**Background**

Households that sort their waste need a place for three kinds in one kitchen bin. They come to it with full hands, so it must open by foot. The product is a pedal recycling bin with three lift-out buckets. It stands against a wall and is drawn forward for emptying.

**Goals**

- Each bucket holds at least 7.5 litres of waste and doesn't leak.
- One press of the foot uncovers all three buckets, and the user sees which waste goes where.
- A slow press of no more than 40 N, over no more than 40 mm, opens the bin to at least 65 degrees.
- When the foot leaves, the bin shuts by itself within 4 seconds and doesn't slam.
- For emptying it stays open without hand or foot.
- A bucket full of wet waste can be lifted by its own handle with one hand, also when pulled 30 degrees aslant.

**Constraints**

- 60,000 a year.
- Closed, at most 520 mm wide and 480 mm high. Depth over everything that sticks out, at most 400 mm, also while it opens by foot.
- It opens under a shelf 800 mm above the floor.
- Empty mass at most 6 kg.
- A user may put 300 N on the pedal at the end of its travel. Nothing may bend for good, and the bin, even empty, must stay on its feet.
- About 20 openings a day for ten years.
- Damp kitchen, wet-mopped floor, food acids; the buckets are washed. The side walls are white, hard and easy to wipe.
- The maker is an ordinary household-goods firm. It has presses, sheet-metal work, moulding, wire and tube bending, turning, welding and painting, and it can buy castings, extrusions, blown or formed plastics, plating, rubber, springs, print and standard hardware.

The designer's answer:

**Three mouths in 400 mm of depth**

I start with the plan. Pedal and hinge take about 104 mm of the depth, and walls and gaps another 44 mm. Three buckets one behind another would get (400 − 104 − 44) / 3 = 84 mm each, too narrow to scrape a plate into, and the last one is reached over two others. Side by side, each gets a 136 x 206 mm body at a pitch of 148 mm. The body of the bin becomes 460 x 250 mm.

A bucket 360 mm deep holds about 8.5 litres up to the openings in its collar. With 48 mm below it and 15 mm above, the closed bin is 423 mm high.

One lid covers all three. Hinged at an end, a 460 mm lid would reach about 870 mm and hit the shelf. Hinged along the rear, it swings to 687 mm. Three coloured labels inside it mark the buckets.

**From the foot to the hinge**

The tread goes down and the lid must go up. A lever rocking under the buckets turns the motion round, and its rear end rises. A cable can only pull, so it would need a pulley to reverse it again. I use a push rod behind the middle bucket, bent from one 5 mm wire as a U. Its feet turn in two lever bars and its bow holds a crank on the hinge.

The crank is 17.5 mm long. If it started level, its effective arm after 82 degrees would be 17.5 x cos 82° = 2.4 mm, and the rod would almost lock. I start it 37.5 degrees below level. With the rod taken as upright, the arm is then 13.9 mm with the lid shut and 12.5 mm with it open, for 23 mm of lift.

The lid weighs about 0.4 kg with its centre 140 mm ahead of the hinge, so it needs about 0.55 N m. That is 0.55 / 0.0139 = 40 N in the rod. Equal lever arms would put all of it on the foot, with no margin for friction. With 110 mm behind the shaft and 153.5 mm ahead, the foot needs about 29 N over 32 mm.

A short crank is sensitive to play: 1 mm lost at the open end costs 1 / 12.5 rad, or 4.6 degrees. That is why the geometry aims at 82 degrees when 65 are asked.

I size the pedal for 300 N, and a foot at one end of the tread puts nearly all of it on one bar. If the lid is held shut, the bar bends at the shaft with 300 x 153.5 = 46,000 N mm. A 2.5 mm bar of S355, 15 mm high, would see about 530 MPa at its shaft hole. Deepened there to 22 mm, it sees 234 MPa. The bars are stamped and zinc plated. At full travel they and the plate under the tread lie on ribs of the base, so further load bypasses rod and hinge. These ribs stand on a front foot, which the base puts out under the tread.

**A lid that goes further than its pedal**

For emptying, the lid must stand past upright. If the rod held the lid directly, going from 82 to 105 degrees would lift the rod another 3.9 mm, but the bars already lie on their stops. So the crank is a separate acetal lug that turns on the hinge pin, and the lid only lies on its toe. The hand lifts the lid off it. At 105 degrees the lid's tail meets the back of the hinge housing.

By weight alone the lid balances near 86 degrees, only 4 past the pedal's nominal end. A light torsion spring of about 0.9 N mm a degree moves the balance to about 97. At 105 degrees the weight still wins by some 0.07 N m, so the lid stays.

A bought rotary damper on the hinge pin slows the fall. It brakes both ways. A one-way damper would make a quick step lighter, but would leave a briskly opened lid free to run over its balance point.

**A steel skin between two mouldings**

The body could be one large polypropylene moulding. I choose a white powder-coated steel shell instead: it is hard to scratch, and its weight helps against tipping. At 0.5 mm it weighs about 2.1 kg and the bin 4.9 kg. At 0.8 mm the bin would pass 6 kg.

The shell is punched flat, rolled at four corners and spot welded at the rear. Its edges stand in grooves of a moulded base and top rim. Ten barbs on the base catch in punched windows, and eight tongues lanced from the sheet catch in the rim, so no screws are needed. Polypropylene shrinkage may vary by half a percent, 1.1 mm on half the width, so I leave 1.2 mm a side round the spigots. Short ribs guide the sheet closely beside each catch.

Base, rim, lid and buckets are polypropylene, which stands food acids and washing. At this volume their moulds pay, with slides only for hinge and shaft bores, the damper's seats, the rim's catches and the buckets' handle holes. The tread is glass-filled polypropylene, screwed to a steel plate that ties the bars together.

**Handles that stay hooked under a slanting pull**

A full bucket weighs about 90 N. Its handle is 3 mm spring wire, folding round the collar. Plain hooks could slide out under a slanting pull, so the wire ends have 4.2 mm heads behind 3.3 mm eyes. A head goes in through a wider arch below the eye, and the wire clicks up into place.

The pivots lie 41 mm off the bucket's middle. The bow can then rise 112 mm and still fold down over the flange. The price is that a lifted bucket hangs about 13 degrees aslant.

**Building it from the floor up**

Rubber pads go into the base. Bars, rod, tread and plate are joined outside it and set in, and the shaft is pushed through from the side and clipped. The shell drops over the lever, so its two front slots are open at the bottom. The rod's bow is led under the rim's rear rail and the rim pressed on. Then follow lug, spring, lid, damper and hinge pin with its clip, the labels, and the buckets with their handles.

**Against the brief**

- Volume: met, about 8.5 litres for the 7.5 asked; the buckets are one piece below the collar.
- Size: met. Width 460 of 520 mm, closed height 423 of 480 mm, open height 687 mm under the shelf at 800, depth about 356 of 400 mm with front foot and tail.
- Mass: met, 4.9 of 6 kg.
- One-press access: met, by the single lid.
- Marking: not met yet. The labels' colours tell the buckets apart but don't name the waste; words or signs must be printed on them.
- Pedal: travel met, 32 mm, and 37 at the tread's front edge, of 40. Force about 29 N before friction and the damper's drag, to be tested. At 10 rpm the damper adds some 26 N, and the sum of about 55 N passes the 40 N allowed, so its torque must be matched to a slow press.
- Opening angle: to be tested. I estimate 72 to 74 degrees under a normal press, about 3 less at bad tolerances.
- Closing: to be tested, also for slamming; I estimate 2 to 3 seconds of the 4 allowed, and the damper's figures must be settled on first samples.
- Staying open: to be tested, because the margin is small. The standing lid needs some 60 mm behind the closed bin's tail.
- Lifting a bucket: to be tested. I estimate 900 MPa in the handle, which spring wire carries: drawn to 3 mm, its tensile strength is 1,400 MPa or more. A purely level push on the bow, an estimated 30 to 50 N, can still unhook it; the neck under the eye must be made tighter. A brim-full bucket of liquid would spill, because it hangs aslant, but keeps about 8.1 litres.
- 300 N on the pedal, strength: to be tested. The bars hold, with about 300 x 30 / 61 = 148 MPa at the stops, against a yield of 355. With a foot on one front corner, one plastic stop takes about 300 x 177 / 147 = 361 N on 32 mm², or 11 MPa. It bends between its two pads with about 17 MPa, roughly half of polypropylene's yield. The tread needs a test too.
- 300 N on the pedal, standing: met, also when empty, by the front foot. Without it the pads would end 118 mm ahead of the middle, and with the lid open the centre of gravity lies some 15 mm behind it. The user would press 35 mm beyond the pads, so the rear would lift at about 48 x 133 / 35 = 180 N, and at about 110 N on the tread's front edge. The front foot is as wide as the tread, and its pads end 177.5 mm ahead of the middle. The pressed tread ends at 177.2 mm, so no downward press on it falls ahead of the bin's support. The stops stand between these pads and pass the load straight to the floor. At worst the lever pulls its shaft up with 361 − 300 = 61 N. That leaves 61 x 125 − 48 x 140 = 900 N mm for the 2.5 mm floor that joins the front foot to the base, about 5 MPa. The front foot costs the clear floor there and a larger base mould.
- Ten years of use, 73,000 openings: to be tested. Plated steel and the acetal lug are chosen for it.
- Side walls: met, white powder coat on steel.
- Damp and cleaning: the steel parts made for it are coated, plated or stainless, and the damper's rotor is zinc; corrosion at the cut edges is to be tested, and so are food acids on the handles' zinc, where stainless wire is the way out.

Three weak spots remain. The damper makes a half-second step cost an estimated 85 to 110 N; the buyer has yet to say whether that will do. A stamp faster than about 0.2 seconds may throw the lid onto its stand, where it stays open against the brief; that calls for a stronger spring, and a catch at the stand that only the hand can set. And 300 N on the pedal with the lid held shut brings the rod to an estimated 440 MPa, near the yield of hard-drawn wire, so it must be ordered with a higher yield or made thicker.

design.py (build123d, millimetres) builds the pieces and their assembly, and ends with product, the parts list, where each made piece names the folder of its shop programs. Part 1 of 2:

FILE: design.py
from math import acos, asin, atan2, cos, degrees, dist, hypot, radians, sin, tan

from build123d import *


# Outline and walls of base, rim and lid
WIDTH, DEPTH, CORNER, BAND, EDGE = 460, 250, 38, 20, 1
WALL, RIB, ROOT, DRAFT, RIB_DRAFT = 2.5, 1.5, 0.7, 1, 0.5
PLAY = 0.2  # in loose fits

# Shell
SHELL_INSET, SLOT_W, SLOT_H, SLOT_R = 5, 5, 59.5, 0.5
SHEET, SHELL_Z, SHELL_PLAY = 0.5, 7, 1.2  # the play round the spigots takes up the mouldings' shrinkage
LAP, JOGGLE, JOGGLE_ANGLE, JOGGLE_X = 12, 0.55, 5, 8  # spot-welded rear seam
NOTCH_W, NOTCH_H, NOTCH_R, SLIT_H = 36, 65, 4, 29  # let the lift rod and the walls of the hinge housing through
WINDOW_W, WINDOW_H, WINDOW_EDGE = 16, 6, 5  # for the barbs of the base
BARB_W, BARB_H, BARB_OUT, BARB_X, BARB_Y, HINGE_BARB_X = 12, 4.4, 0.5, 105, 45, 45
LANCE_W, LANCE_L, LANCE_EDGE, LANCE_RISE, LANCE_X = 20, 9, 7, 15, (105, 165)  # catch in the rim's spigot, behind its band
KEEPER_X, KEEPER_LEAD, KEEPER_GAP, BASE_KEEPER, RIM_KEEPER = 22, 7, 0.3, 12, 17  # ribs that keep the sheet on each catch

# Base
SKIRT_Z, FOOT_Z, FOOT_INSET, FOOT_X, FOOT_Y = 4.5, 0.5, 3, 118, 80
DECK_Z, SPIGOT_Z, GRID_X, GRID_Y = 13, 20, (-170, -76, 0, 76, 170), (-40, 0, 40)
PAD_D, PAD_H, PAD_STEM, CUP_D = 16, 3, 5, 14
PAD_PAIRS = (190, 103), (190, -111), (79, -133), (79, -170.5)  # at the rear, close behind the corner feet, and under the front foot, behind and ahead of the pedal's stops
FRONT_Y, FRONT_R = 178.5, 10  # the front foot reaches under the whole tread
BEAM_X, BEAM_T, BEAM_TOP, BEAM_END, BEARING_R, GUSSET = 75.8, 3, 35, 17, 7, 22  # bearings of the lever
STOP_Y, STOP_L, REST_Y, STOP_W, IDLE = -152, 26, 106, 10, 0.1  # the lever can fall IDLE degrees clear of the shut lid

# Top rim; heights from its top face
RIM_Z, RIM_INSET, LIP_INSET, LIP_H, LIP_X, LIP_Y = 406, 8.5, 3.5, 3, 116, 82
LEDGE, OPENING_W, OPENING_D, CROSS_H = 10, 139.5, 216.5, 30  # the buckets hang in three openings
TILT_ROOM = 2  # more in the outer openings, for a bucket that tilts on its handle
HOUSING_W, HOUSING_H, CHANNEL_W, JAW_ROOM, KNUCKLE_T, KNUCKLE_R = 146, 76, 33, 12, 3, 6

# Hinge: the pin runs through a rotary damper on the left and a closing spring on the right
HINGE_Y, HINGE_UP, PIN_D, PIN_L, PIN_HOLE, PIN_HEAD_D, PIN_HEAD_H = 151, 5, 5, 157, 5.3, 8, 1.5
PIN_GRIP, PIN_GROOVE_D, PIN_CLIP_D = 154, 4, 9  # for an E-clip DIN 6799, size 4
DAMPER_D, DAMPER_FLATS, DAMPER_L, ROTOR_SQUARE, ROTOR_L, RING_R = 16, 12, 26, 8, 10, 10.5
SPRING_X, SPRING_WIRE, COIL_R, COILS, COIL_PITCH, SPRING_LEG, PRELOAD = 54.8, 1.1, 3.5, 11, 1.25, 16, 10  # 1 N mm a degree

# Lid; heights from the edge of its skirt
LID_H, LID_EDGE, LID_POSED = 17, 3, 85
INNER_W, INNER_D, INNER_R, INNER_Z, INNER_T = 419, 202, 14, 7.5, 1.8
LID_RIB_Z, LID_RIB_FLAT, LID_RIB_X, LID_RIB_Y = 3.3, 9, (-195, -114, 0, 114, 195), (-79, 0, 79)
FRAME_W, FRAME_Y, FRAME_R, FRAME_Z, HOOD_W, HOOD_Y, HOOD_RIB_END = 108, 82, 8, 4, 153, 111, 135
PANEL = 3
LID_OPEN, LID_STANDS = 82, 105  # by pedal, with overtravel for the linkage's play, and by hand; spring and weight balance at 97
TAIL, TAIL_Z, TAIL_ROUND, TAIL_RIB_Z, TOE_RIB_X, HOOD_RIB_X, LOBE_W, LOBE_H = 25, 7, 5, 10, 8, 35, 32, 4
LABEL_W, LABEL_H, LABEL_R, LABEL_T, LABEL_Y = 72, 30, 3, 0.2, 43

# Bucket and handle; heights from the top of the collar
PITCH, RAISED = 148, (90, 60, 30)
BUCKET_W, BUCKET_D, BUCKET_ROUND, BUCKET_TIGHT, COLLAR = 136, 206, 25, 5, 9.5
BUCKET_H, BUCKET_WALL, BUCKET_HEEL = 360, 1.8, 4
FLANGE_W, FLANGE_D, FLANGE_ROUND, FLANGE_TIGHT = 145, 224, 30, 3
GRIP_W, GRIP_TOP_W, POST_OUT, TAB_D, TAB_Y, TAB_OUT = 70, 88, 3.5, 15, 69, 1.8
GUIDE_X, GUIDE_OUT, GUIDE_T, GUIDE_L = 28, 4.5, 3, 100
EYE_X, EYE_Z, EYE_W, EYE_OUT, EYE_HOLE, EYE_POCKET = 41, -4.5, 12, 3.5, 3.3, 7
EYE_ENTRY = 4.5  # under each eye, for the head of the handle's hook
HANDLE_D, HANDLE_SPAN, HANDLE_RISE, HANDLE_R, HOOK_R, HOOK_L = 3, 223, 112, 30, 6, 13.5
HOOK_HEAD_D, HOOK_HEAD_H = 4.2, 1.5

# Pedal; the tread's sizes run from its back edge, on the middle line of the bars
BAR_X, BAR_T, PRESSED = 79, 2.5, 3.5  # pressed, the bars slope by this angle
TREAD_Y, TREAD_W, TREAD_D, TREAD_R, TREAD_Z, TREAD_SLOPE = -129.5, 180, 48, 18, 13.5, 13.5
TREAD_BACK, TREAD_FRONT, TREAD_EDGE, CHEEK_W, CHEEK_D, CHEEK_Y = 7, 3.3, 1.5, 166, 30, -15.5
DISH, DISH_INSET, DISH_SLOPE = 0.7, 8, 1
PIVOT_Z, BAR_H, BAR_REAR, BAR_NOSE, BAR_END, BAR_END_R, BAR_NOSE_R = 40, 15, 110, 157, 6.5, 6, 1.5
BAR_BELLY, BAR_TAPER = 22, 95  # the bars are deepest at the shaft
SHAFT_D, SHAFT_L, SHAFT_HOLE, CHAMFER = 6, 170, 6.2, 0.5
GROOVE_D, GROOVE_W, GROOVE_X, CLIP_D, CLIP_T = 5, 0.75, 80.8, 11, 0.7  # for E-clips DIN 6799, size 5
PLATE_W, PLATE_D, PLATE_T, PLATE_R, SCREW_X, SCREW_HOLE = 160, 16, 2, 1, 71, 4
BOSS_D, PILOT_D, PILOT_L = 7, 3, 12.5  # for 3.5 mm tapping screws

# Lift rod and lid lug
ROD_D, ROD_HOLE, ROD_R, ROD_TOP_X, ROD_FOOT_X, ROD_END_X = 5, 5.3, 7.5, 12.5, 72, 89  # the feet's bends run into the bars' holes, which keeps the legs from spreading
KNEE_Y, KNEE_Z, ELBOW_Z = 116.5, 374, 395
CRANK, CRANK_DIP, TOE_Y, TOE_D, HUB_D, SLEEVE_D, LUG_W, LUG_WEB = 17.5, 37.5, -20, 4, 10, 8, 10, 3
JAW_D, JAW_MOUTH, JAW_ANGLE = 11, 4.4, 55  # the mouth faces away from every push of the rod

# Places that follow from the sizes
SHELL_H, SPIGOT = RIM_Z - WALL - SHELL_Z, SHELL_INSET + SHEET + SHELL_PLAY
HINGE_Z, PANEL_Z = RIM_Z + HINGE_UP, LID_H - PANEL
TAIL_STANDS = (Rot(-LID_STANDS, 0, 0) * Pos(0, TAIL, TAIL_Z - HINGE_UP)).position  # from the hinge
HOUSING_Y = HINGE_Y + TAIL_STANDS.Y - (HINGE_UP + TAIL_STANDS.Z) * tan(radians(RIB_DRAFT))  # the standing lid's tail bears on this wall
HOUSING_WALL_X, SOCKET_X = (HOUSING_W - KNUCKLE_T) / 2, DAMPER_L + PLAY + (ROTOR_L - HOOD_W) / 2
BARBS = [Rot(0, 0, turn) * Pos(side * along, size / 2 - SHELL_INSET) for side in (-1, 1) for turn, along, size in
         ((0, HINGE_BARB_X, DEPTH), (0, BARB_X, DEPTH), (90, BARB_Y, WIDTH), (180, BARB_X, DEPTH), (270, BARB_Y, WIDTH))]
LANCES = [Rot(0, 0, turn) * Pos(side * x, DEPTH / 2 - SHELL_INSET) for turn in (0, 180) for side in (-1, 1) for x in LANCE_X]
ENDS = [Rot(0, 0, turn) * Pos(0, WIDTH / 2 - SHELL_INSET) for turn in (90, 270)]
PADS = [(side * x, y) for x, y in PAD_PAIRS for side in (-1, 1)]
LEVER = Pos(0, 0, PIVOT_Z) * Rot(PRESSED, 0, 0)
BAYS = [Pos(-PITCH, 0), Pos(0, 0), Pos(PITCH, 0) * Rot(0, 0, 180)]
BUCKET_Z = RIM_Z - LEDGE + WALL + COLLAR

# The linkage: the lug starts CRANK_DIP below the level, and the lever turns by SWING between lid open and lid shut
CRANK_Y, CRANK_Z = -CRANK * cos(radians(CRANK_DIP)), CRANK * sin(radians(CRANK_DIP))
ROD_TOP = (HINGE_Y - CRANK * cos(radians(LID_OPEN - CRANK_DIP)), HINGE_Z + CRANK * sin(radians(LID_OPEN - CRANK_DIP)))
ROD_FOOT = (BAR_REAR * cos(radians(PRESSED)), PIVOT_Z + BAR_REAR * sin(radians(PRESSED)))
SHUT_Y, SHUT_Z, ROD_L = HINGE_Y + CRANK_Y, HINGE_Z - CRANK_Z - PIVOT_Z, dist(ROD_TOP, ROD_FOOT)
SWING = PRESSED - degrees(atan2(SHUT_Z, SHUT_Y) - acos((BAR_REAR**2 + SHUT_Y**2 + SHUT_Z**2 - ROD_L**2) / (2 * BAR_REAR * hypot(SHUT_Y, SHUT_Z))))

# The spring's legs slant so that one tip bears under the lid's tail and the other on the back of the housing
LID_LEG, HOUSING_LEG = (degrees(asin((reach - SPRING_WIRE / 2) / hypot(SPRING_LEG, COIL_R)) - atan2(COIL_R, SPRING_LEG)) for reach in
                        (PANEL_Z - HINGE_UP, HINGE_Y - HOUSING_Y + (SPRING_LEG - HINGE_UP) * tan(radians(RIB_DRAFT))))
WOUND = 360 * COILS + 90 + LID_POSED - LID_LEG - HOUSING_LEG
COIL_END = Pos(0, 0, COIL_PITCH * WOUND / 360) * Rot(0, 0, WOUND)

# Wire paths, corner by corner
HALF_HANDLE = [(0, HANDLE_SPAN / 2 - HOOK_L, 0), (0, HANDLE_SPAN / 2, 0), (0, HANDLE_SPAN / 2, HANDLE_RISE)]
HANDLE_PATH = HALF_HANDLE + [(x, -y, z) for x, y, z in HALF_HANDLE[::-1]]
HANDLE_BENDS = [HOOK_R, HANDLE_R, HANDLE_R, HOOK_R]
HALF_ROD = [(x, y - ROD_FOOT[0], z - ROD_FOOT[1]) for x, y, z in
            ((ROD_END_X, *ROD_FOOT), (ROD_FOOT_X, *ROD_FOOT), (ROD_TOP_X, KNEE_Y, KNEE_Z), (ROD_TOP_X, ROD_TOP[0], ELBOW_Z), (ROD_TOP_X, *ROD_TOP))]
ROD_PATH = HALF_ROD + [(-x, y, z) for x, y, z in HALF_ROD[::-1]]

# The tread is a wedge; each bar's nose follows its underside and has a notch for the tread plate
FALL, ROOF_Z, SEAT_Z = tan(radians(TREAD_SLOPE)), TREAD_Z - WALL / cos(radians(TREAD_SLOPE)), PLATE_T - BAR_H / 2
TREAD_TOP = Plane(Pos(0, 0, TREAD_Z) * Rot(TREAD_SLOPE, 0, 0))
TREAD_UNDER = Plane(Pos(0, 0, TREAD_Z - TREAD_BACK) * Rot(degrees(atan2(TREAD_D * FALL + TREAD_FRONT - TREAD_BACK, TREAD_D)), 0, 0))
KEY_FRONT, KEY_BACK = (TREAD_Y + CHEEK_Y + way * (PLATE_D + PLAY) / 2 for way in (-1, 1))
BAR_OUTLINE = [(BAR_REAR + BAR_END, -BAR_END), (BAR_REAR + BAR_END, BAR_END), (0, BAR_BELLY / 2), (-BAR_TAPER, BAR_H / 2),
               (TREAD_Y - (ROOF_Z - BAR_H / 2) / FALL, BAR_H / 2), (-BAR_NOSE, ROOF_Z - (BAR_NOSE + TREAD_Y) * FALL), (-BAR_NOSE, -BAR_H / 2),
               (KEY_FRONT, -BAR_H / 2), (KEY_FRONT, SEAT_Z), (KEY_BACK, SEAT_Z), (KEY_BACK, -BAR_H / 2), (-BAR_TAPER, -BAR_H / 2), (0, -BAR_BELLY / 2)]
PIN_PROFILE = [(0, -PIN_L), (PIN_D / 2 - CHAMFER, -PIN_L), (PIN_D / 2, 2 * CHAMFER - PIN_L), (PIN_D / 2, 0), (PIN_HEAD_D / 2, 0),
               (PIN_HEAD_D / 2, PIN_HEAD_H - CHAMFER), (PIN_HEAD_D / 2 - CHAMFER, PIN_HEAD_H), (0, PIN_HEAD_H)]


def level(part, z):
    """The edges that lie at that height."""
    return part.edges().filter_by_position(Axis.Z, z - 0.01, z + 0.01)


def block(w, d, r, z0, z1, lean=DRAFT, x=0, y=0):
    """w by d at z0 with corners r; it narrows toward z1, or widens if the lean is negative."""
    start = Plane((x, y, z0), (1, 0, 0), (0, 0, z1 - z0))
    with BuildPart() as part:
        with BuildSketch(start):
            RectangleRounded(w, d, r) if r else Rectangle(w, d)
        extrude(amount=abs(z1 - z0))
        if lean:
            draft(part.faces() - part.faces().filter_by(Axis.Z), start, lean)
    return part.part


def plan(inset, z0, z1, lean=DRAFT):
    """A block with the bin's outline, less an inset."""
    return block(WIDTH - 2 * inset, DEPTH - 2 * inset, CORNER - inset, z0, z1, lean)


def tub(w, d, round_r, tight_r, z0, z1, lean=DRAFT, heel=0):
    """A block with a bucket's outline: round corners toward -x, tight ones toward +x."""
    with BuildPart() as part:
        add(block(w, d, 0, z0, z1, lean))
        for end, r in ((0, round_r), (-1, tight_r)):
            fillet((part.edges() - level(part, z0) - level(part, z1)).group_by(Axis.X, tol_digits=2)[end], r)
        if heel:
            fillet(level(part, z1), heel)
    return part.part


def peg(d, z0, z1, lean=DRAFT, x=0, y=0):
    """A round boss or core pin: d across at z0, narrower at z1."""
    with BuildPart() as part:
        with BuildSketch(Plane((x, y, z0), (1, 0, 0), (0, 0, z1 - z0))):
            Circle(d / 2)
        extrude(amount=abs(z1 - z0), taper=lean)
    return part.part


def rib(points, thick, root, eye=None):
    """A drafted rib on the YZ plane, so thick at the height of its root; eye (y, z, r) adds a round end."""
    heights = [z for _, z in points] + ([eye[1] - eye[2] - 1, eye[1] + eye[2] + 1] if eye else [])
    with BuildPart() as part:
        with BuildSketch(Plane.YZ):
            Polygon(*points, align=None)
            if eye:
                with Locations(eye[:2]):
                    Circle(eye[2])
        extrude(amount=thick, both=True)
        add(block(thick, 2 * WIDTH, 0, root, max(heights, key=lambda z: abs(z - root)), RIB_DRAFT), mode=Mode.INTERSECT)
    return part.part


def keepers(height):
    """Two ribs that lead in, and back, a shell wall whose outside is y = 0 and whose edge stands on z = 0."""
    front = SHELL_INSET - WALL + PLAY
    keeper = rib([(KEEPER_GAP, 0), (front, 0), (front, height), (KEEPER_GAP + PLAY / 2, height - KEEPER_LEAD)], RIB, 0)
    return [Pos(-KEEPER_X, 0) * keeper, Pos(KEEPER_X, 0) * keeper]


def barb_core():
    """The opening in the base through which the mould forms a barb's catching face; it also drains the groove."""
    return block(BARB_W + 1, SHELL_PLAY + SHEET + BARB_OUT + 2 * PLAY, 0, WINDOW_EDGE + PLAY, -WALL - 0.5, -3, y=(BARB_OUT - SHEET - SHELL_PLAY) / 2)


def lance_cores():
    """From behind, under the rim's ledge, they make the windows of its spigot on whose sills the lances catch."""
    return [block(LANCE_W + 3, 2 * DEPTH, 0, -WALL - LANCE_EDGE - LANCE_L - PLAY / 2, -LEDGE - WALL - 1, 0, side * x, DEPTH / 2 + SPIGOT - 0.5)
            for side in (-1, 1) for x in LANCE_X]


def housing_rooms():
    """Open to the top of the hinge housing: the rod's channel, with a back and a floor, and the room for lug and damper."""
    front, back = DEPTH / 2 - SHELL_INSET + 2 * PLAY, HOUSING_Y - KNUCKLE_T
    return [block(CHANNEL_W, back - front, 0, 0, WALL - HOUSING_H, RIB_DRAFT, y=(front + back) / 2),
            block(CHANNEL_W, 2 * RING_R, 0, 0, -JAW_ROOM, RIB_DRAFT, y=HINGE_Y),
            block(DAMPER_L, 2 * RING_R + 1, 0, 0, HINGE_UP - RING_R - 0.5, 3, SOCKET_X - (ROTOR_L + DAMPER_L + PLAY) / 2, HINGE_Y)]


def flatted(d, flats, length):
    """A round along z from 0, with two flats toward y."""
    with BuildPart() as part:
        with BuildSketch():
            Circle(d / 2)
            Rectangle(2 * d, flats, mode=Mode.INTERSECT)
        extrude(amount=length)
    return part.part


def wire(points, radii, d):
    with BuildPart() as part:
        with BuildLine() as path:
            FilletPolyline(*points, radius=radii)
        with BuildSketch(Plane(points[0], z_dir=Vector(points[1]) - Vector(points[0]))):
            Circle(d / 2)
        sweep(path=path.wire())
    return part.part


def revolved(points):
    with BuildPart() as part:
        with BuildSketch(Plane.XZ):
            Polygon(*points, align=None)
        revolve()
    return part.part


def make_shell():
    x, y, r = (size - SHELL_INSET - SHEET / 2 for size in (WIDTH / 2, DEPTH / 2, CORNER))
    with BuildPart() as shell:
        with BuildSketch():
            with BuildLine():
                FilletPolyline((-LAP / 2, y), (x, y), (x, -y), (-x, -y), (-x, y), (-JOGGLE_X - JOGGLE / tan(radians(JOGGLE_ANGLE)), y),
                               (-JOGGLE_X, y + JOGGLE), (LAP / 2, y + JOGGLE), radius=[r] * 4 + [1.5 * SHEET] * 2)
            trace(line_width=SHEET)
        extrude(amount=SHELL_H, dir=(0, 0, 1))
        with BuildSketch(Plane.XZ):  # slots for the bars; they run on to the lower edge so that the shell drops over the lever
            with GridLocations(2 * BAR_X, 0, 2, 1):
                RectangleRounded(SLOT_W, 2 * SLOT_H, SLOT_R)
        extrude(amount=DEPTH, mode=Mode.SUBTRACT)
        with BuildSketch(Plane.XZ):  # notch for the lift rod and slits for the housing's walls
            with Locations((0, SHELL_H)):
                RectangleRounded(NOTCH_W, 2 * NOTCH_H, NOTCH_R)
                with GridLocations(2 * HOUSING_WALL_X, 0, 2, 1):
                    RectangleRounded(SLOT_W, 2 * SLIT_H, SLOT_R)
        extrude(amount=-DEPTH, mode=Mode.SUBTRACT)
        with BuildSketch(*[Plane(place * Pos(0, 0, WINDOW_EDGE + WINDOW_H / 2) * Rot(90, 0, 0)) for place in BARBS]):  # windows
            RectangleRounded(WINDOW_W, WINDOW_H, SLOT_R)
        extrude(amount=WALL, both=True, mode=Mode.SUBTRACT)
        roots = [place * Pos(0, -SHEET / 2, SHELL_H - LANCE_EDGE) for place in LANCES]  # lances
        with Locations(*[root * Pos(0, 0, -LANCE_L / 2) for root in roots]):
            Box(LANCE_W, WALL, LANCE_L, mode=Mode.SUBTRACT)
        with Locations(*[root * Rot(-LANCE_RISE, 0, 0) * Pos(0, 0, (PLAY - LANCE_L) / 2) for root in roots]):
            Box(LANCE_W - PLAY / 2, SHEET, LANCE_L + PLAY)
    return shell.part

def make_base():
    under, top, reach = DECK_Z - WALL, SKIRT_Z + BAND, DEPTH / 2 - SPIGOT - WALL / 2
    beam = [(reach, DECK_Z), (reach, BEAM_END), (BEAM_TOP, PIVOT_Z), (-BEAM_TOP, PIVOT_Z), (-reach, BEAM_END), (-reach, DECK_Z)]
    back, catch = -SHEET - SHELL_PLAY - 0.5, WINDOW_EDGE + PLAY
    with BuildPart() as rests:  # the bars' rear ends lie on these when the tread is right up
        add([block(STOP_W, WALL, 0, DECK_Z, PIVOT_Z, x=side * (BEAM_X + STOP_W / 2), y=REST_Y) for side in (-1, 1)])
        taper = degrees(atan2(BAR_BELLY / 2 - BAR_END, BAR_REAR + BAR_END))
        split(bisect_by=Plane(LEVER * Rot(-SWING - IDLE, 0, 0) * Pos(0, 0, -BAR_BELLY / 2) * Rot(taper, 0, 0)), keep=Keep.BOTTOM)
    with BuildPart() as front_foot:  # under the tread, so that no press on it tips the bin
        add(block(TREAD_W, 2 * FRONT_Y, FRONT_R, SKIRT_Z, DECK_Z))
        add(block(TREAD_W - 2 * WALL, 2 * (FRONT_Y - WALL), FRONT_R - WALL, SKIRT_Z, under), mode=Mode.SUBTRACT)
        add([block(RIB, 2 * FRONT_Y - WALL, 0, under, SKIRT_Z, RIB_DRAFT, x=x) for x in (-BAR_X, 0, BAR_X)])
        split(bisect_by=Plane.XZ.offset(DEPTH / 2 - 1), keep=Keep.TOP)
    with BuildPart() as stops:  # on the front foot; the pressed bars and the tread plate lie on these
        add([block(w, d, 0, DECK_Z, PIVOT_Z, x=side * x, y=STOP_Y) for side in (-1, 1)
             for w, d, x in ((WALL, STOP_L, BAR_X), (STOP_W, WALL, BEAM_X + STOP_W / 2))])
        split(bisect_by=Plane(LEVER).offset(-BAR_H / 2), keep=Keep.BOTTOM)
    with BuildPart() as feet:
        add(plan(FOOT_INSET, SKIRT_Z, FOOT_Z))
        add(plan(FOOT_INSET + WALL, FOOT_Z, SKIRT_Z), mode=Mode.SUBTRACT)
        add([block(2 * FOOT_X, 2 * DEPTH, 0, FOOT_Z, SKIRT_Z, 20), block(2 * WIDTH, 2 * FOOT_Y, 0, FOOT_Z, SKIRT_Z, 20)], mode=Mode.SUBTRACT)
    with BuildPart() as grid:  # ribs under the deck
        add([block(RIB, DEPTH, 0, under, SKIRT_Z, RIB_DRAFT, x=x) for x in GRID_X])
        add([block(WIDTH, RIB, 0, under, SKIRT_Z, RIB_DRAFT, y=y) for y in GRID_Y])
        add(plan(SPIGOT + 1, SKIRT_Z, under, 0), mode=Mode.INTERSECT)
    with BuildPart() as base:
        add(plan(0, SKIRT_Z, top))
        fillet(level(base, top), EDGE)
        add(plan(WALL + PLAY, SHELL_Z, top, -RIB_DRAFT), mode=Mode.SUBTRACT)
        add(plan(SPIGOT, SHELL_Z, SPIGOT_Z))  # the shell stands round this spigot
        add([plan(SPIGOT + WALL, DECK_Z, SPIGOT_Z, -DRAFT), plan(SPIGOT + WALL, SKIRT_Z, under)], mode=Mode.SUBTRACT)
        fillet(level(base, DECK_Z) + level(base, under), ROOT)
        add([feet.part, grid.part, front_foot.part, stops.part, rests.part])
        with Locations(*PADS):  # sockets for the pads
            add(peg(CUP_D, under, PAD_H))
            add([peg(CUP_D - 2 * WALL, DECK_Z + ROOT, PAD_H + WALL), peg(PAD_STEM, PAD_H, DECK_Z, 0)], mode=Mode.SUBTRACT)
        add(peg(CUP_D, under, FOOT_Z))  # centre foot
        add(peg(CUP_D - 2 * WALL, DECK_Z, FOOT_Z + WALL), mode=Mode.SUBTRACT)
        with Locations(*[Pos(0, 0, SHELL_Z) * place for place in BARBS]):  # barbs
            add([rib([(back, catch), (BARB_OUT, catch), (BARB_OUT, catch + SHEET), (back, catch + BARB_H)], BARB_W, catch), *keepers(BASE_KEEPER)])
            add(barb_core(), mode=Mode.SUBTRACT)
        with PolarLocations(BEAM_X, 2):  # beams from wall to wall carry the shaft, each with two gussets
            add(rib(beam, BEAM_T, DECK_Z, (0, PIVOT_Z, BEARING_R)))
            with Locations(*[Pos(0, side * BEARING_R) * Rot(0, 0, 90) for side in (-1, 1)]):
                add(rib([(0, DECK_Z), (GUSSET, DECK_Z), (0, PIVOT_Z - BEARING_R)], RIB, DECK_Z))
        with Locations(Pos(0, 0, PIVOT_Z) * Rot(0, 90, 0)):
            Cylinder(SHAFT_HOLE / 2, 2 * BAR_X, mode=Mode.SUBTRACT)
    return base.part


def make_top_rim():
    box, socket, skirt = (HOUSING_W - CHANNEL_W) / 2, ROTOR_SQUARE + 2 * WALL, DEPTH / 2 - WALL / 2
    knuckle = [(HINGE_Y - 3 * KNUCKLE_R, 0), (HINGE_Y + KNUCKLE_R, 0), (HINGE_Y + KNUCKLE_R, HINGE_UP), (HINGE_Y - 0.7 * KNUCKLE_R, HINGE_UP + 0.7 * KNUCKLE_R)]
    with BuildPart() as lips:  # they centre the shut lid
        add(plan(LIP_INSET, 0, LIP_H, 5))
        add(plan(LIP_INSET + WALL, LIP_H, 0, 5), mode=Mode.SUBTRACT)
        add([block(2 * LIP_X, 2 * DEPTH, 0, 0, LIP_H, -30), block(2 * WIDTH, 2 * LIP_Y, 0, 0, LIP_H, -30)], mode=Mode.SUBTRACT)
    with BuildPart() as hinge:  # three knuckles, and a square socket that holds the damper's rotor
        with Locations((SOCKET_X, HINGE_Y)):
            add(block(ROTOR_L, socket, 0, HINGE_UP - socket / 2, HINGE_UP + socket / 2, RIB_DRAFT))
        fillet(level(hinge, HINGE_UP + socket / 2).filter_by(Axis.X), WALL)
        with Locations(*[(x, 0) for x in (-(CHANNEL_W + KNUCKLE_T) / 2, (CHANNEL_W + KNUCKLE_T) / 2, HOUSING_WALL_X)]):
            add(rib(knuckle, KNUCKLE_T, 0, (HINGE_Y, HINGE_UP, KNUCKLE_R)))
        with Locations((SOCKET_X, 0)), GridLocations(ROTOR_L - KNUCKLE_T - PLAY, 0, 2, 1):
            add(rib([knuckle[0], (HINGE_Y, 0), (HINGE_Y, HINGE_UP + socket / 2 - PLAY), (HINGE_Y - socket / 2 + 1, HINGE_UP + socket / 2 - 1)], KNUCKLE_T, 0))
        with Locations(Pos(0, HINGE_Y, HINGE_UP) * Rot(0, 90, 0)):
            Cylinder(PIN_HOLE / 2, HOOD_W, mode=Mode.SUBTRACT)
        with Locations((SOCKET_X, HINGE_Y, HINGE_UP)):
            Box(2 * ROTOR_L, ROTOR_SQUARE + PLAY, ROTOR_SQUARE + PLAY, mode=Mode.SUBTRACT)
    with BuildPart() as housing:  # a box, open below, on each side of the rod's channel
        add(block(HOUSING_W, 2 * HOUSING_Y, 0, 0, -HOUSING_H, RIB_DRAFT))
        with GridLocations(CHANNEL_W + box, 0, 2, 1):
            add(block(box - 2 * KNUCKLE_T, 2 * (HOUSING_Y - KNUCKLE_T), 0, -WALL, -HOUSING_H, -RIB_DRAFT), mode=Mode.SUBTRACT)
        add(block(WIDTH, 2 * DEPTH, 0, 0, -HOUSING_H, -RIB_DRAFT, y=3 * PLAY - SHELL_INSET - DEPTH / 2), mode=Mode.SUBTRACT)
        add(block(KNUCKLE_T, HOUSING_Y - 1 - skirt, 0, -WALL, -BAND, RIB_DRAFT, SOCKET_X, (HOUSING_Y - 1 + skirt) / 2))
        with GridLocations(2 * HOUSING_WALL_X, 0, 2, 1):  # its side walls run on through the shell, so that the cross bars bear the hinge's moment
            add(block(WALL, 2 * (SHELL_PLAY + SHEET + 1), 0, -WALL, -CROSS_H, RIB_DRAFT, y=DEPTH / 2 - SHELL_INSET))
    with BuildPart() as rim:
        add(plan(0, 0, -BAND, RIB_DRAFT))
        fillet(level(rim, 0), EDGE)
        add(plan(WALL + PLAY, -WALL, -BAND, -RIB_DRAFT), mode=Mode.SUBTRACT)
        add(plan(SPIGOT, -WALL, -CROSS_H, RIB_DRAFT))
        add([plan(RIM_INSET, 0, -LEDGE), plan(SPIGOT + WALL, -CROSS_H, -LEDGE - WALL, RIB_DRAFT)], mode=Mode.SUBTRACT)
        fillet(level(rim, -LEDGE) + level(rim, -LEDGE - WALL), ROOT)
        for bay, room in zip(BAYS, (TILT_ROOM, 0, TILT_ROOM)):
            with Locations(bay * Pos((room - TAB_OUT) / 2, 0)):
                add(tub(OPENING_W + room, OPENING_D, FLANGE_ROUND, BUCKET_TIGHT, -LEDGE, -BAND, 0), mode=Mode.SUBTRACT)
        with GridLocations(PITCH, 0, 2, 1):  # ribs under the cross bars keep the long sides from twisting
            add(block(WALL, DEPTH - 2 * SPIGOT - WALL, 0, -LEDGE - WALL, -CROSS_H, RIB_DRAFT))
        add(block(NOTCH_W, DEPTH / 2, 0, -CROSS_H, -BAND, 5, y=DEPTH / 2), mode=Mode.SUBTRACT)  # clears the rod's knees
        add([lips.part, housing.part])
        add(housing_rooms(), mode=Mode.SUBTRACT)
        add(hinge.part)
        add(lance_cores(), mode=Mode.SUBTRACT)
        add([block(LANCE_W + 3, 2 * WALL, 0, -BAND, -LEDGE - 2 * WALL, 0, side * x, skirt) for side in (-1, 1) for x in LANCE_X], mode=Mode.SUBTRACT)  # notches in the rear band
        with Locations(*[Pos(0, 0, -WALL) * place * Rot(0, 180, 0) for place in LANCES + ENDS]):
            add(keepers(RIM_KEEPER))
    return rim.part


def hood(inset):
    """The part of the lid that reaches back over the hinge, less an inset."""
    top = LID_H - inset * PANEL / WALL
    with BuildPart() as part:
        add(block(HOOD_W - 2 * inset * KNUCKLE_T / WALL, HINGE_Y + TAIL - HOOD_Y - 2 * inset, 0, 0, top, RIB_DRAFT, y=(HOOD_Y + HINGE_Y + TAIL) / 2))
        fillet(level(part, top).sort_by(Axis.Y)[-1], TAIL_ROUND - inset)
    return part.part


def make_lid():
    rows = ((180, DEPTH, INNER_D, LID_RIB_X), (0, DEPTH, INNER_D, [x for x in LID_RIB_X if x]), (90, WIDTH, INNER_W, LID_RIB_Y), (270, WIDTH, INNER_W, LID_RIB_Y))
    hood_rib = [(HOOD_Y + 1, PANEL_Z), (HOOD_Y + 1, FRAME_Z), (HOOD_RIB_END, FRAME_Z), (HOOD_RIB_END + TAIL_RIB_Z - FRAME_Z, TAIL_RIB_Z),
                (HINGE_Y + TAIL - 1, TAIL_RIB_Z), (HINGE_Y + TAIL - WALL, PANEL_Z)]
    with BuildPart() as inner:
        add(block(INNER_W, INNER_D, INNER_R, PANEL_Z, INNER_Z))
        add(block(INNER_W - 2 * INNER_T, INNER_D - 2 * INNER_T, INNER_R - INNER_T, PANEL_Z, INNER_Z, -DRAFT), mode=Mode.SUBTRACT)
    with BuildPart() as frame:  # stiffens the panel at the hinge
        add(block(FRAME_W, 2 * (HOOD_Y - FRAME_Y), FRAME_R, LID_H - 1, FRAME_Z, y=HOOD_Y))
        add(block(FRAME_W - 2 * INNER_T, 2 * (HOOD_Y - FRAME_Y - INNER_T), FRAME_R - INNER_T, LID_H - 1, FRAME_Z, -DRAFT, y=HOOD_Y), mode=Mode.SUBTRACT)
    with BuildPart() as lid:
        add(plan(0, 0, LID_H))
        fillet(level(lid, LID_H), LID_EDGE)
        add(plan(WALL, 0, PANEL_Z), mode=Mode.SUBTRACT)
        add(inner.part)
        fillet(level(lid, PANEL_Z), ROOT)
        add(block(FRAME_W - INNER_T, INNER_D / 2, 0, PANEL_Z, 0, 0, y=INNER_D / 2), mode=Mode.SUBTRACT)
        add([frame.part, hood(0)])
        add(hood(WALL), mode=Mode.SUBTRACT)
        add(block(HOOD_W - 2 * KNUCKLE_T, TAIL, 0, 0, TAIL_Z, RIB_DRAFT, y=HINGE_Y + TAIL), mode=Mode.SUBTRACT)  # the tail's edge is the lid's stop
        with Locations((0, HINGE_Y)), GridLocations(HOOD_W - KNUCKLE_T, 0, 2, 1):  # lobes deepen the cheeks at the pin
            add(rib([(-LOBE_W / 2, 0), (-PIN_D, -LOBE_H), (PIN_D, -LOBE_H), (LOBE_W / 2, 0)], KNUCKLE_T, 0))
        add(rib([(HOOD_Y - 1, 0), (HOOD_Y - 1, FRAME_Z), (HOOD_Y + WALL + PLAY, FRAME_Z), (DEPTH / 2 - WALL - PLAY, 0)], HOOD_W + 2, 0), mode=Mode.SUBTRACT)  # clears the buckets
        for turn, outer, wall, places in rows:  # ribs from the skirt to the inner wall
            near, far = (wall - INNER_T) / 2, (outer - WALL) / 2
            with Locations(*[Rot(0, 0, turn) * Pos(along, 0) for along in places]):
                add(rib([(near, PANEL_Z), (near, INNER_Z + PLAY), (far - LID_RIB_FLAT, LID_RIB_Z), (far, LID_RIB_Z), (far, PANEL_Z)], RIB, PANEL_Z))
        with Locations(*[(side * x, 0) for x in (TOE_RIB_X, HOOD_RIB_X, (FRAME_W - INNER_T) / 2) for side in (-1, 1)]):  # ribs under the hood
            add(rib(hood_rib, RIB, PANEL_Z))
        add(block(2 * HOOD_RIB_X, INNER_T, 0, PANEL_Z, FRAME_Z, RIB_DRAFT, y=HINGE_Y + TOE_Y))  # lies on the lug's toe
        with Locations(*[(-x, HINGE_Y) for x in ((FRAME_W - INNER_T) / 2, (FRAME_W + HOOD_W - INNER_T - KNUCKLE_T) / 4)]):  # rings that hold the damper
            add(rib([(-RING_R, PANEL_Z), (-RING_R, HINGE_UP), (RING_R, HINGE_UP), (RING_R, PANEL_Z)], WALL, PANEL_Z, (0, HINGE_UP, RING_R)))
        with Locations(Pos(-HOOD_W / 2 - 1, HINGE_Y, HINGE_UP) * Plane.YZ.location):
            add(flatted(DAMPER_D + PLAY, DAMPER_FLATS + PLAY, DAMPER_L + 1), mode=Mode.SUBTRACT)
        add(block(2 * PITCH + LABEL_W + 1, LABEL_H + 1, LABEL_R, PANEL_Z, PANEL_Z + LABEL_T, 0, y=LABEL_Y), mode=Mode.SUBTRACT)  # smooth band in the grain
        with Locations(Pos(0, HINGE_Y, HINGE_UP) * Rot(0, 90, 0)):
            Cylinder(PIN_HOLE / 2, 2 * HOOD_W, mode=Mode.SUBTRACT)
    return lid.part


def keyhole(y0, y1):
    """A hook's head goes in through the arch that stands on the flange; the wire then clicks up into the eye, which the head can't pass."""
    with BuildPart() as hole:
        with BuildSketch(Plane.XZ.offset(-y0)):
            with Locations((EYE_X, EYE_Z)):
                Circle(EYE_HOLE / 2)
            with Locations((EYE_X, EYE_ENTRY / 2 - COLLAR)):
                Circle(EYE_ENTRY / 2)
                Rectangle(EYE_ENTRY, EYE_ENTRY / 2, align=(Align.CENTER, Align.MAX))
        extrude(amount=y0 - y1)
    return hole.part


def make_bucket():
    under, rest, side = -COLLAR - WALL, EYE_Z - HANDLE_D / 2, BUCKET_D / 2
    walls, guide_in = 2 * (BUCKET_WALL + under * tan(radians(DRAFT))), GUIDE_L * tan(radians(DRAFT))
    notch = [(GRIP_W / 2, -COLLAR), (GRIP_W / 2 + PLAY, rest), (GRIP_W / 2 + BUCKET_WALL, rest), (GRIP_TOP_W / 2, 0)]
    with BuildPart() as tabs:  # half-round tabs centre it in the rim; their faces slope, so that they slide off the ledge
        with BuildSketch(Plane.YZ.offset(-BUCKET_W / 2 - TAB_OUT)):
            with Locations((-TAB_Y, under), (TAB_Y, under)):
                Circle(TAB_D / 2)
            split(bisect_by=Plane.XZ.offset(-under), keep=Keep.TOP)
        extrude(amount=TAB_OUT + 1)
        split(bisect_by=Plane((-BUCKET_W / 2 - TAB_OUT, 0, under), z_dir=(TAB_D / 2, 0, TAB_OUT)), keep=Keep.TOP)
    with BuildPart() as bucket:
        add(tub(BUCKET_W, BUCKET_D, BUCKET_ROUND, BUCKET_TIGHT, under, -BUCKET_H, heel=BUCKET_HEEL))
        add(tub(FLANGE_W, FLANGE_D, FLANGE_ROUND, FLANGE_TIGHT, under, -COLLAR, 0))
        fillet(bucket.faces().filter_by_position(Axis.Z, under - 0.01, under + 0.01)[0].inner_wires()[0].edges(), ROOT)
        add(tub(BUCKET_W, BUCKET_D, BUCKET_ROUND, BUCKET_TIGHT, -COLLAR, 0))
        add(block(EYE_W, BUCKET_D + 2 * EYE_OUT, 0, -COLLAR, 0, x=EYE_X))
        with Locations(*[Pos(x, 0) * Rot(0, 0, turn) for x in (-GUIDE_X, GUIDE_X) for turn in (0, 180)]):  # guide ribs
            add(rib([(side - 1, under), (side + GUIDE_OUT, under), (side + GUIDE_OUT - guide_in, under - GUIDE_L + GUIDE_OUT), (side - 1 - guide_in, under - GUIDE_L)], GUIDE_T, under))
        add(tabs.part)
        with Locations((-(BUCKET_W + POST_OUT - 1) / 2, 0)), GridLocations(0, GRIP_W + BUCKET_WALL, 1, 2):  # the folded handle lies on these posts
            add(block(POST_OUT + 1, BUCKET_WALL, 0, -COLLAR, rest))
        add(tub(BUCKET_W - walls, BUCKET_D - walls, BUCKET_ROUND - BUCKET_WALL, BUCKET_TIGHT - BUCKET_WALL, 0, BUCKET_WALL - BUCKET_H,
                heel=BUCKET_HEEL - BUCKET_WALL), mode=Mode.SUBTRACT)
        with BuildSketch(Plane.YZ):  # finger notch
            Polygon(*notch, *[(-y, z) for y, z in notch[::-1]], align=None)
        extrude(amount=-FLANGE_W, mode=Mode.SUBTRACT)
        add(block(EYE_POCKET, BUCKET_D + 2 * (EYE_OUT - WALL), 0, 0, -COLLAR, x=EYE_X), mode=Mode.SUBTRACT)
        add(keyhole(-FLANGE_D / 2, FLANGE_D / 2), mode=Mode.SUBTRACT)
    return bucket.part


def make_handle():
    """The heads on its hooks keep it in the collar when it is pulled aslant."""
    with BuildPart() as handle:
        add(wire(HANDLE_PATH, HANDLE_BENDS, HANDLE_D))
        with BuildSketch(*[Plane(tip, z_dir=tip) for tip in (HANDLE_PATH[0], HANDLE_PATH[-1])]):
            Circle(HOOK_HEAD_D / 2)
        extrude(amount=HOOK_HEAD_H)
        fillet([face.edge() for face in handle.faces().filter_by(Plane.XZ).sort_by_distance((0, 0, 0))[:2]], CHAMFER)
    return handle.part


def make_label():
    with BuildPart() as label:
        with BuildSketch():
            RectangleRounded(LABEL_W, LABEL_H, LABEL_R)
        extrude(amount=LABEL_T)
    return label.part

def make_tread():
    channel = BAR_T + PLAY
    with BuildPart() as hollow:
        add(block(TREAD_W - 2 * WALL, 2 * (TREAD_D - WALL), TREAD_R - WALL, -WALL, TREAD_Z))
        split(bisect_by=TREAD_TOP.offset(-WALL), keep=Keep.BOTTOM)
    with BuildPart() as frame:  # the cheeks
        with Locations((0, CHEEK_Y)):
            add(block(CHEEK_W, CHEEK_D, 0, TREAD_Z, -BAR_H / 2, RIB_DRAFT))
            add(block(CHEEK_W - 2 * WALL, CHEEK_D - 2 * WALL, 0, TREAD_Z, -BAR_H / 2, -RIB_DRAFT), mode=Mode.SUBTRACT)
            add(block(2 * BAR_X - channel - RIB, RIB, 0, TREAD_Z, SEAT_Z, RIB_DRAFT))
            with GridLocations(2 * BAR_X - channel - RIB, 0, 2, 1):
                add(block(RIB, CHEEK_D - WALL, 0, TREAD_Z, SEAT_Z, RIB_DRAFT))
            with GridLocations(2 * SCREW_X, 0, 2, 1):
                add(peg(BOSS_D, TREAD_Z, SEAT_Z, RIB_DRAFT))
                add(peg(PILOT_D, SEAT_Z, SEAT_Z + PILOT_L, RIB_DRAFT), mode=Mode.SUBTRACT)
        with GridLocations(2 * BAR_X, 0, 2, 1):
            add(block(channel, 3 * WALL, 0, BAR_H / 2, -BAR_H / 2, -RIB_DRAFT), mode=Mode.SUBTRACT)
        split(bisect_by=TREAD_TOP.offset(-1), keep=Keep.BOTTOM)
    with BuildPart() as tread:
        add(block(TREAD_W, 2 * TREAD_D, TREAD_R, -WALL, TREAD_Z + 1, RIB_DRAFT))
        split(bisect_by=Plane.XZ, keep=Keep.TOP)
        split(bisect_by=TREAD_TOP, keep=Keep.BOTTOM)
        fillet(tread.faces().filter_by(TREAD_TOP)[0].edges().sort_by(Axis.Y)[:-1], TREAD_EDGE)
        split(bisect_by=TREAD_UNDER, keep=Keep.TOP)
        with Locations(TREAD_TOP.location * Rot(-DISH_SLOPE, 0, 0)):  # shallow dish, which runs out toward the front
            add(block(TREAD_W - 2 * DISH_INSET, 2 * TREAD_D - DISH_INSET, TREAD_R - DISH_INSET, -DISH, 1, -45), mode=Mode.SUBTRACT)
        add(hollow.part, mode=Mode.SUBTRACT)
        add(frame.part)
    return tread.part


def make_tread_plate():
    with BuildPart() as plate:
        with BuildSketch():
            RectangleRounded(PLATE_W, PLATE_D, PLATE_R)
            with GridLocations(2 * SCREW_X, 0, 2, 1):
                Circle(SCREW_HOLE / 2, mode=Mode.SUBTRACT)
        extrude(amount=PLATE_T)
    return plate.part


def make_lever_bar():
    with BuildPart() as bar:
        with BuildSketch() as side:
            Polygon(*BAR_OUTLINE, align=None)
            fillet(side.vertices().group_by(Axis.X)[-1], BAR_END_R)
            fillet(side.vertices().group_by(Axis.X)[0], BAR_NOSE_R)
            Circle(SHAFT_HOLE / 2, mode=Mode.SUBTRACT)
            with Locations((BAR_REAR, 0)):
                Circle(ROD_HOLE / 2, mode=Mode.SUBTRACT)
        extrude(amount=BAR_T / 2, both=True)
    return bar.part


def make_pivot_shaft():
    with BuildPart() as shaft:
        Cylinder(SHAFT_D / 2, SHAFT_L)
        chamfer(shaft.edges().filter_by(GeomType.CIRCLE), CHAMFER)
        with BuildSketch(Plane.XZ):
            with GridLocations(0, 2 * GROOVE_X + GROOVE_W, 1, 2), Locations((SHAFT_D / 2, 0)):
                Rectangle(SHAFT_D - GROOVE_D, GROOVE_W)
        revolve(mode=Mode.SUBTRACT)
    return shaft.part


def make_lift_rod():
    """One wire makes both legs; their ends turn in the bars, and the bow between them in the lid lug."""
    return wire(ROD_PATH, ROD_R, ROD_D)


def make_lid_lug():
    """A hub on the hinge pin, a jaw that clicks onto the lift rod, and a toe on which the lid lies."""
    hub, jaw, toe = (CHANNEL_W - 1) / 2, (CRANK_Y, -CRANK_Z), (TOE_Y, FRAME_Z - HINGE_UP - TOE_D / 2)
    mouth = [(ROD_HOLE / 2 + CHAMFER, -JAW_D / 2), (JAW_MOUTH / 2, -JAW_D / 4), (JAW_MOUTH / 2, 0)]
    with BuildPart() as lug:
        with BuildSketch():
            Polygon((0, HUB_D / 2 - 1), toe, (CRANK_Y - JAW_D / 2 + 1, -CRANK_Z), jaw, (0, 0), align=None)
        extrude(amount=LUG_WEB / 2, both=True)
        for way in (-1, 1):
            add([peg(SLEEVE_D, 0, way * hub), peg(HUB_D, 0, way * LUG_W / 2), peg(JAW_D, 0, way * LUG_W / 2, DRAFT, *jaw), peg(TOE_D, 0, way * LUG_W / 2, DRAFT, *toe)])
            add(peg(PIN_HOLE + PLAY, way * hub, way * LUG_W / 2, RIB_DRAFT), mode=Mode.SUBTRACT)
        Cylinder(PIN_HOLE / 2, CHANNEL_W, mode=Mode.SUBTRACT)
        with BuildSketch(Plane(Pos(*jaw) * Rot(0, 0, JAW_ANGLE))):
            Circle(ROD_HOLE / 2)
            Polygon(*mouth, *[(-x, y) for x, y in mouth[::-1]], align=None)
        extrude(amount=LUG_W, both=True, mode=Mode.SUBTRACT)
    return lug.part


def make_hinge_pin():
    """Its head keeps the damper in; an E-clip keeps the pin."""
    with BuildPart() as pin:
        add(revolved(PIN_PROFILE))
        with BuildSketch(Plane.XZ):
            with Locations((PIN_D / 2, -PIN_GRIP - GROOVE_W / 2)):
                Rectangle(PIN_D - PIN_GROOVE_D, GROOVE_W)
        revolve(mode=Mode.SUBTRACT)
    return pin.part


def make_lid_spring():
    """Opening winds it up. It brings back a lid that has swung past upright, but is too weak to pull it off its stand."""
    with BuildPart() as spring:
        with BuildLine() as coil:
            Helix(COIL_PITCH, COIL_END.position.Z, COIL_R)
        with BuildSketch(Plane(coil.line @ 0, z_dir=coil.line % 0)):
            Circle(SPRING_WIRE / 2)
        sweep(is_frenet=True)
        for end, way in zip(spring.faces().filter_by(GeomType.PLANE).sort_by(Axis.Z), ((0, -1, 0), Plane(COIL_END).y_dir)):
            extrude(end, SPRING_LEG, dir=way)
    return spring.part


def make_damper():
    """It turns with the lid and brakes it both ways: the lid sinks shut, and runs on only a little when the pedal stops."""
    with BuildPart() as damper:
        add(flatted(DAMPER_D, DAMPER_FLATS, DAMPER_L))
        with Locations((0, 0, DAMPER_L)):
            CounterBoreHole(PIN_HOLE / 2, ROTOR_SQUARE / 2 + 0.05, DAMPER_L - 2)
    return damper.part


def make_damper_rotor():
    with BuildPart() as rotor:
        Box(ROTOR_SQUARE, ROTOR_SQUARE, ROTOR_L)
        with Locations((0, 0, -ROTOR_L / 2)):
            Cylinder(ROTOR_SQUARE / 2 - 0.05, DAMPER_L - 2, align=(Align.CENTER, Align.CENTER, Align.MAX))
        Hole(PIN_HOLE / 2)
    return rotor.part


def e_clip(groove, outside):
    """DIN 6799."""
    with BuildPart() as clip:
        with BuildSketch():
            Circle(outside / 2)
            Circle(groove / 2, mode=Mode.SUBTRACT)
            Rectangle(outside, 0.82 * groove, align=(Align.MIN, Align.CENTER), mode=Mode.SUBTRACT)
        extrude(amount=CLIP_T)
    return clip.part


def make_shaft_clip():
    return e_clip(GROOVE_D, CLIP_D)


def make_pin_clip():
    return e_clip(PIN_GROOVE_D, PIN_CLIP_D)


def make_tread_screw():
    """Pan-head tapping screw 3.5 x 13."""
    return revolved([(0, -13), (0.35, -13), (1.75, -10.2), (1.75, 0), (3.3, 0), (3.3, 1.7), (2.25, 2.9), (0, 2.9)])


def make_foot_pad():
    """Push-in rubber foot with a barbed stem."""
    stem = PAD_STEM / 2
    return revolved([(0, -PAD_H), (PAD_D / 2 - 1, -PAD_H), (PAD_D / 2, 0), (stem, 0), (stem, WALL), (stem + 0.7, WALL), (stem - 1, WALL + 4), (0, WALL + 4)])


if __name__ == "__main__":
    ACROSS = Plane.YZ.location  # a piece's x, y, z along the bin's y, z, x
    hinge = Pos(0, HINGE_Y, HINGE_Z) * Rot(-LID_OPEN, 0, 0)
    lid = hinge * Rot(LID_OPEN - LID_POSED, 0, 0) * Pos(0, -HINGE_Y, -HINGE_UP)
    axis = Pos(0, HINGE_Y, HINGE_Z) * ACROSS
    spring = axis * Pos(0, 0, SPRING_X) * Rot(0, 0, 90 + LID_LEG - LID_POSED)
    plate = LEVER * Pos(0, TREAD_Y + CHEEK_Y, -BAR_H / 2)
    buckets = [Pos(0, 0, BUCKET_Z + up) * bay for bay, up in zip(BAYS, RAISED)]
    eyes = [place * Pos(EYE_X, 0, EYE_Z) for place in buckets]
    labels = [lid * Pos(k * PITCH, LABEL_Y, PANEL_Z) for k in (-1, 0, 1)]
    bucket, handle, label, bar = make_bucket(), make_handle(), make_label(), make_lever_bar()
    clip, screw, pad = make_shaft_clip(), make_tread_screw(), make_foot_pad()
    assembly = Compound(children=[
        make_base(),  # Base-1
        *[Pos(x, y, PAD_H) * pad for x, y in PADS],  # Foot pad
        Pos(0, 0, SHELL_Z) * make_shell(),  # Shell-1
        Pos(0, 0, RIM_Z) * make_top_rim(),  # Top rim-1
        Pos(0, 0, PIVOT_Z) * ACROSS * make_pivot_shaft(),  # Pivot shaft-1
        *[Pos(side * (GROOVE_X + GROOVE_W / 2) - CLIP_T / 2, 0, PIVOT_Z) * Rot(0, 90, 0) * clip for side in (-1, 1)],  # Shaft clip
        *[LEVER * Pos(side * BAR_X, 0, 0) * ACROSS * bar for side in (-1, 1)],  # Lever bar
        LEVER * Pos(0, TREAD_Y, 0) * make_tread(),  # Tread-1
        plate * make_tread_plate(),  # Tread plate-1
        *[plate * Pos(side * SCREW_X, 0, 0) * Rot(180, 0, 0) * screw for side in (-1, 1)],  # Tread screw
        Pos(0, *ROD_FOOT) * make_lift_rod(),  # Lift rod-1
        hinge * ACROSS * make_lid_lug(),  # Lid lug-1
        axis * Pos(0, 0, -PIN_GRIP / 2) * Rot(180, 0, 0) * make_hinge_pin(),  # Hinge pin-1
        axis * Pos(0, 0, (PIN_GRIP + GROOVE_W - CLIP_T) / 2) * make_pin_clip(),  # Pin clip-1
        spring * make_lid_spring(),  # Lid spring-1
        axis * Pos(0, 0, -HOOD_W / 2) * Rot(0, 0, -LID_POSED) * make_damper(),  # Damper-1
        axis * Pos(0, 0, SOCKET_X) * make_damper_rotor(),  # Damper rotor-1
        lid * make_lid(),  # Lid-1
        labels[0] * label,  # Red label-1
        labels[1] * label,  # Yellow label-1
        labels[2] * label,  # Blue label-1
        *[place * bucket for place in buckets],  # Bucket
        *[place * handle for place in eyes],  # Handle
    ])

    X, Z, UP, HINGE = [1, 0, 0], [0, 0, 1], Plane(LEVER).z_dir, [0, HINGE_Y, HINGE_Z]
    DAMPER = f"rotary oil damper {DAMPER_D} x {DAMPER_L} with hollow shaft, both ways, 0.5 N m at 10 rpm and 1.5 N m at 60 rpm"
    SEATED = {f"bucket {n}": -up for n, up in enumerate(RAISED, 1)}
    FOLDED = {f"handle {n}": -90 for n in (1, 2, 3)}
    ON_TOE, STANDING = LID_OPEN - LID_POSED, LID_STANDS - LID_POSED  # the lid on its lug, and against the housing
    FEET = [f"Foot pad-{n + 1}" for n in range(len(PADS))]
    BLACK, ZINC = "#2b2b2d plastic", "zinc steel"
    product = {
        "name": "Pedal recycling bin with three buckets",
        "yearly": 60000,
        "pieces": {
            "Base": {"folder": "base", "material": "PP", "finish": BLACK},
            "Shell": {"folder": "shell", "material": "steel DC01", "finish": "#f8f8f8 paint"},
            "Top rim": {"folder": "top_rim", "material": "PP", "finish": BLACK},
            "Lid": {"folder": "lid", "material": "PP", "finish": BLACK},
            "Bucket": {"folder": "bucket", "material": "PP", "finish": BLACK},
            "Handle": {"folder": "handle", "material": "spring steel", "finish": ZINC, "flexible": True},
            "Tread": {"folder": "tread", "material": "PP-GF30", "finish": BLACK},
            "Tread plate": {"folder": "tread_plate", "material": "galvanised steel DX51D", "finish": ZINC},
            "Lever bar": {"folder": "lever_bar", "material": "structural steel S355", "finish": ZINC},
            "Pivot shaft": {"folder": "pivot_shaft", "material": "cold-heading steel C10C", "finish": ZINC},
            "Lift rod": {"folder": "lift_rod", "material": "structural steel S355", "finish": ZINC},  # hard-drawn low-carbon wire
            "Lid lug": {"folder": "lid_lug", "material": "acetal (POM)", "finish": BLACK},
            "Hinge pin": {"folder": "hinge_pin", "material": "cold-heading steel C10C", "finish": ZINC},
            "Lid spring": {"folder": "lid_spring", "material": "stainless spring steel 301", "finish": "stainless steel", "flexible": True},
            "Red label": {"folder": "label", "material": "PVC", "finish": "#d0021b plastic"},
            "Yellow label": {"folder": "label", "material": "PVC", "finish": "#d6d232 plastic"},
            "Blue label": {"folder": "label", "material": "PVC", "finish": "#1f6fdc plastic"},
            "Damper": {"bought": DAMPER, "material": "PBT-GF30", "finish": "dark grey plastic", "grams": 6},
            "Damper rotor": {"bought": DAMPER, "material": "zinc", "finish": "zinc", "grams": 7},
            "Shaft clip": {"bought": f"DIN6799 {GROOVE_D}"},
            "Pin clip": {"bought": f"DIN6799 {PIN_GROOVE_D}"},
            "Tread screw": {"bought": "TAPPING 3.5x13"},
            "Foot pad": {"bought": f"push-in rubber foot {PAD_D} x {PAD_H} for a {PAD_STEM} mm hole", "material": "rubber", "finish": "black rubber", "grams": 0.8},
        },
        "bodies": {
            "frame": ["Base-1", "Shell-1", "Top rim-1", "Damper rotor-1"],
            "lever": ["Lever bar-1", "Lever bar-2", "Tread-1", "Tread plate-1", "Tread screw-1", "Tread screw-2"],
            "rod": ["Lift rod-1"],
            "lug": ["Lid lug-1"],
            "lid": ["Lid-1", "Damper-1", "Hinge pin-1", "Pin clip-1", "Red label-1", "Yellow label-1", "Blue label-1"],
            **{f"bucket {n}": [f"Bucket-{n}"] for n in (1, 2, 3)},
            **{f"handle {n}": [f"Handle-{n}"] for n in (1, 2, 3)},
        },
        "joins": [
            ["Shell-1", "Base-1", "snap"], ["Top rim-1", "Shell-1", "snap"], ["Pin clip-1", "Hinge pin-1", "snap"],
            *[[f"Shaft clip-{n}", "Pivot shaft-1", "snap"] for n in (1, 2)],
            *[[pad, "Base-1", "snap"] for pad in FEET],
            *[[f"{colour} label-1", "Lid-1", "glue"] for colour in ("Red", "Yellow", "Blue")],  # self-adhesive film
        ],
        "joints": [
            {"name": "pedal", "type": "hinge", "on": "frame", "moves": "lever", "at": [0, 0, PIVOT_Z], "axis": X, "range": [-SWING - IDLE, 0], "after": SEATED | FOLDED, "holds_by": "hand"},
            {"name": "rod", "type": "hinge", "on": "lever", "moves": "rod", "at": [0, *ROD_FOOT], "axis": X},
            {"name": "lift", "type": "hinge", "on": "frame", "moves": "lug", "at": HINGE, "axis": [-1, 0, 0]},
            {"name": "stand", "type": "hinge", "on": "lug", "moves": "lid", "at": HINGE, "axis": [-1, 0, 0], "range": [ON_TOE, STANDING],
             "after": SEATED | FOLDED, "holds_by": "posed"},
            *[{"name": f"bucket {n}", "type": "slide", "on": "frame", "moves": f"bucket {n}", "at": list(place.position), "axis": Z,
               "range": [-up, BUCKET_H - up], "loose": True} for n, place, up in zip((1, 2, 3), buckets, RAISED)],
            *[{"name": f"handle {n}", "type": "hinge", "on": f"bucket {n}", "moves": f"handle {n}", "at": list(place.position), "axis": [0, way, 0], "slack": True}
              for n, place, way in zip((1, 2, 3), eyes, (1, 1, -1))],
        ],
        "loops": [{"between": ["rod", "lug"], "at": [0, *ROD_TOP], "axis": X}],  # the jaw is snapped over the bow
        "springs": [{"copy": "Lid spring-1", "from": ["frame", list((spring * COIL_END * Pos(COIL_R, SPRING_LEG)).position)],
                     "to": ["lid", list((spring * Pos(COIL_R, -SPRING_LEG)).position)]}],
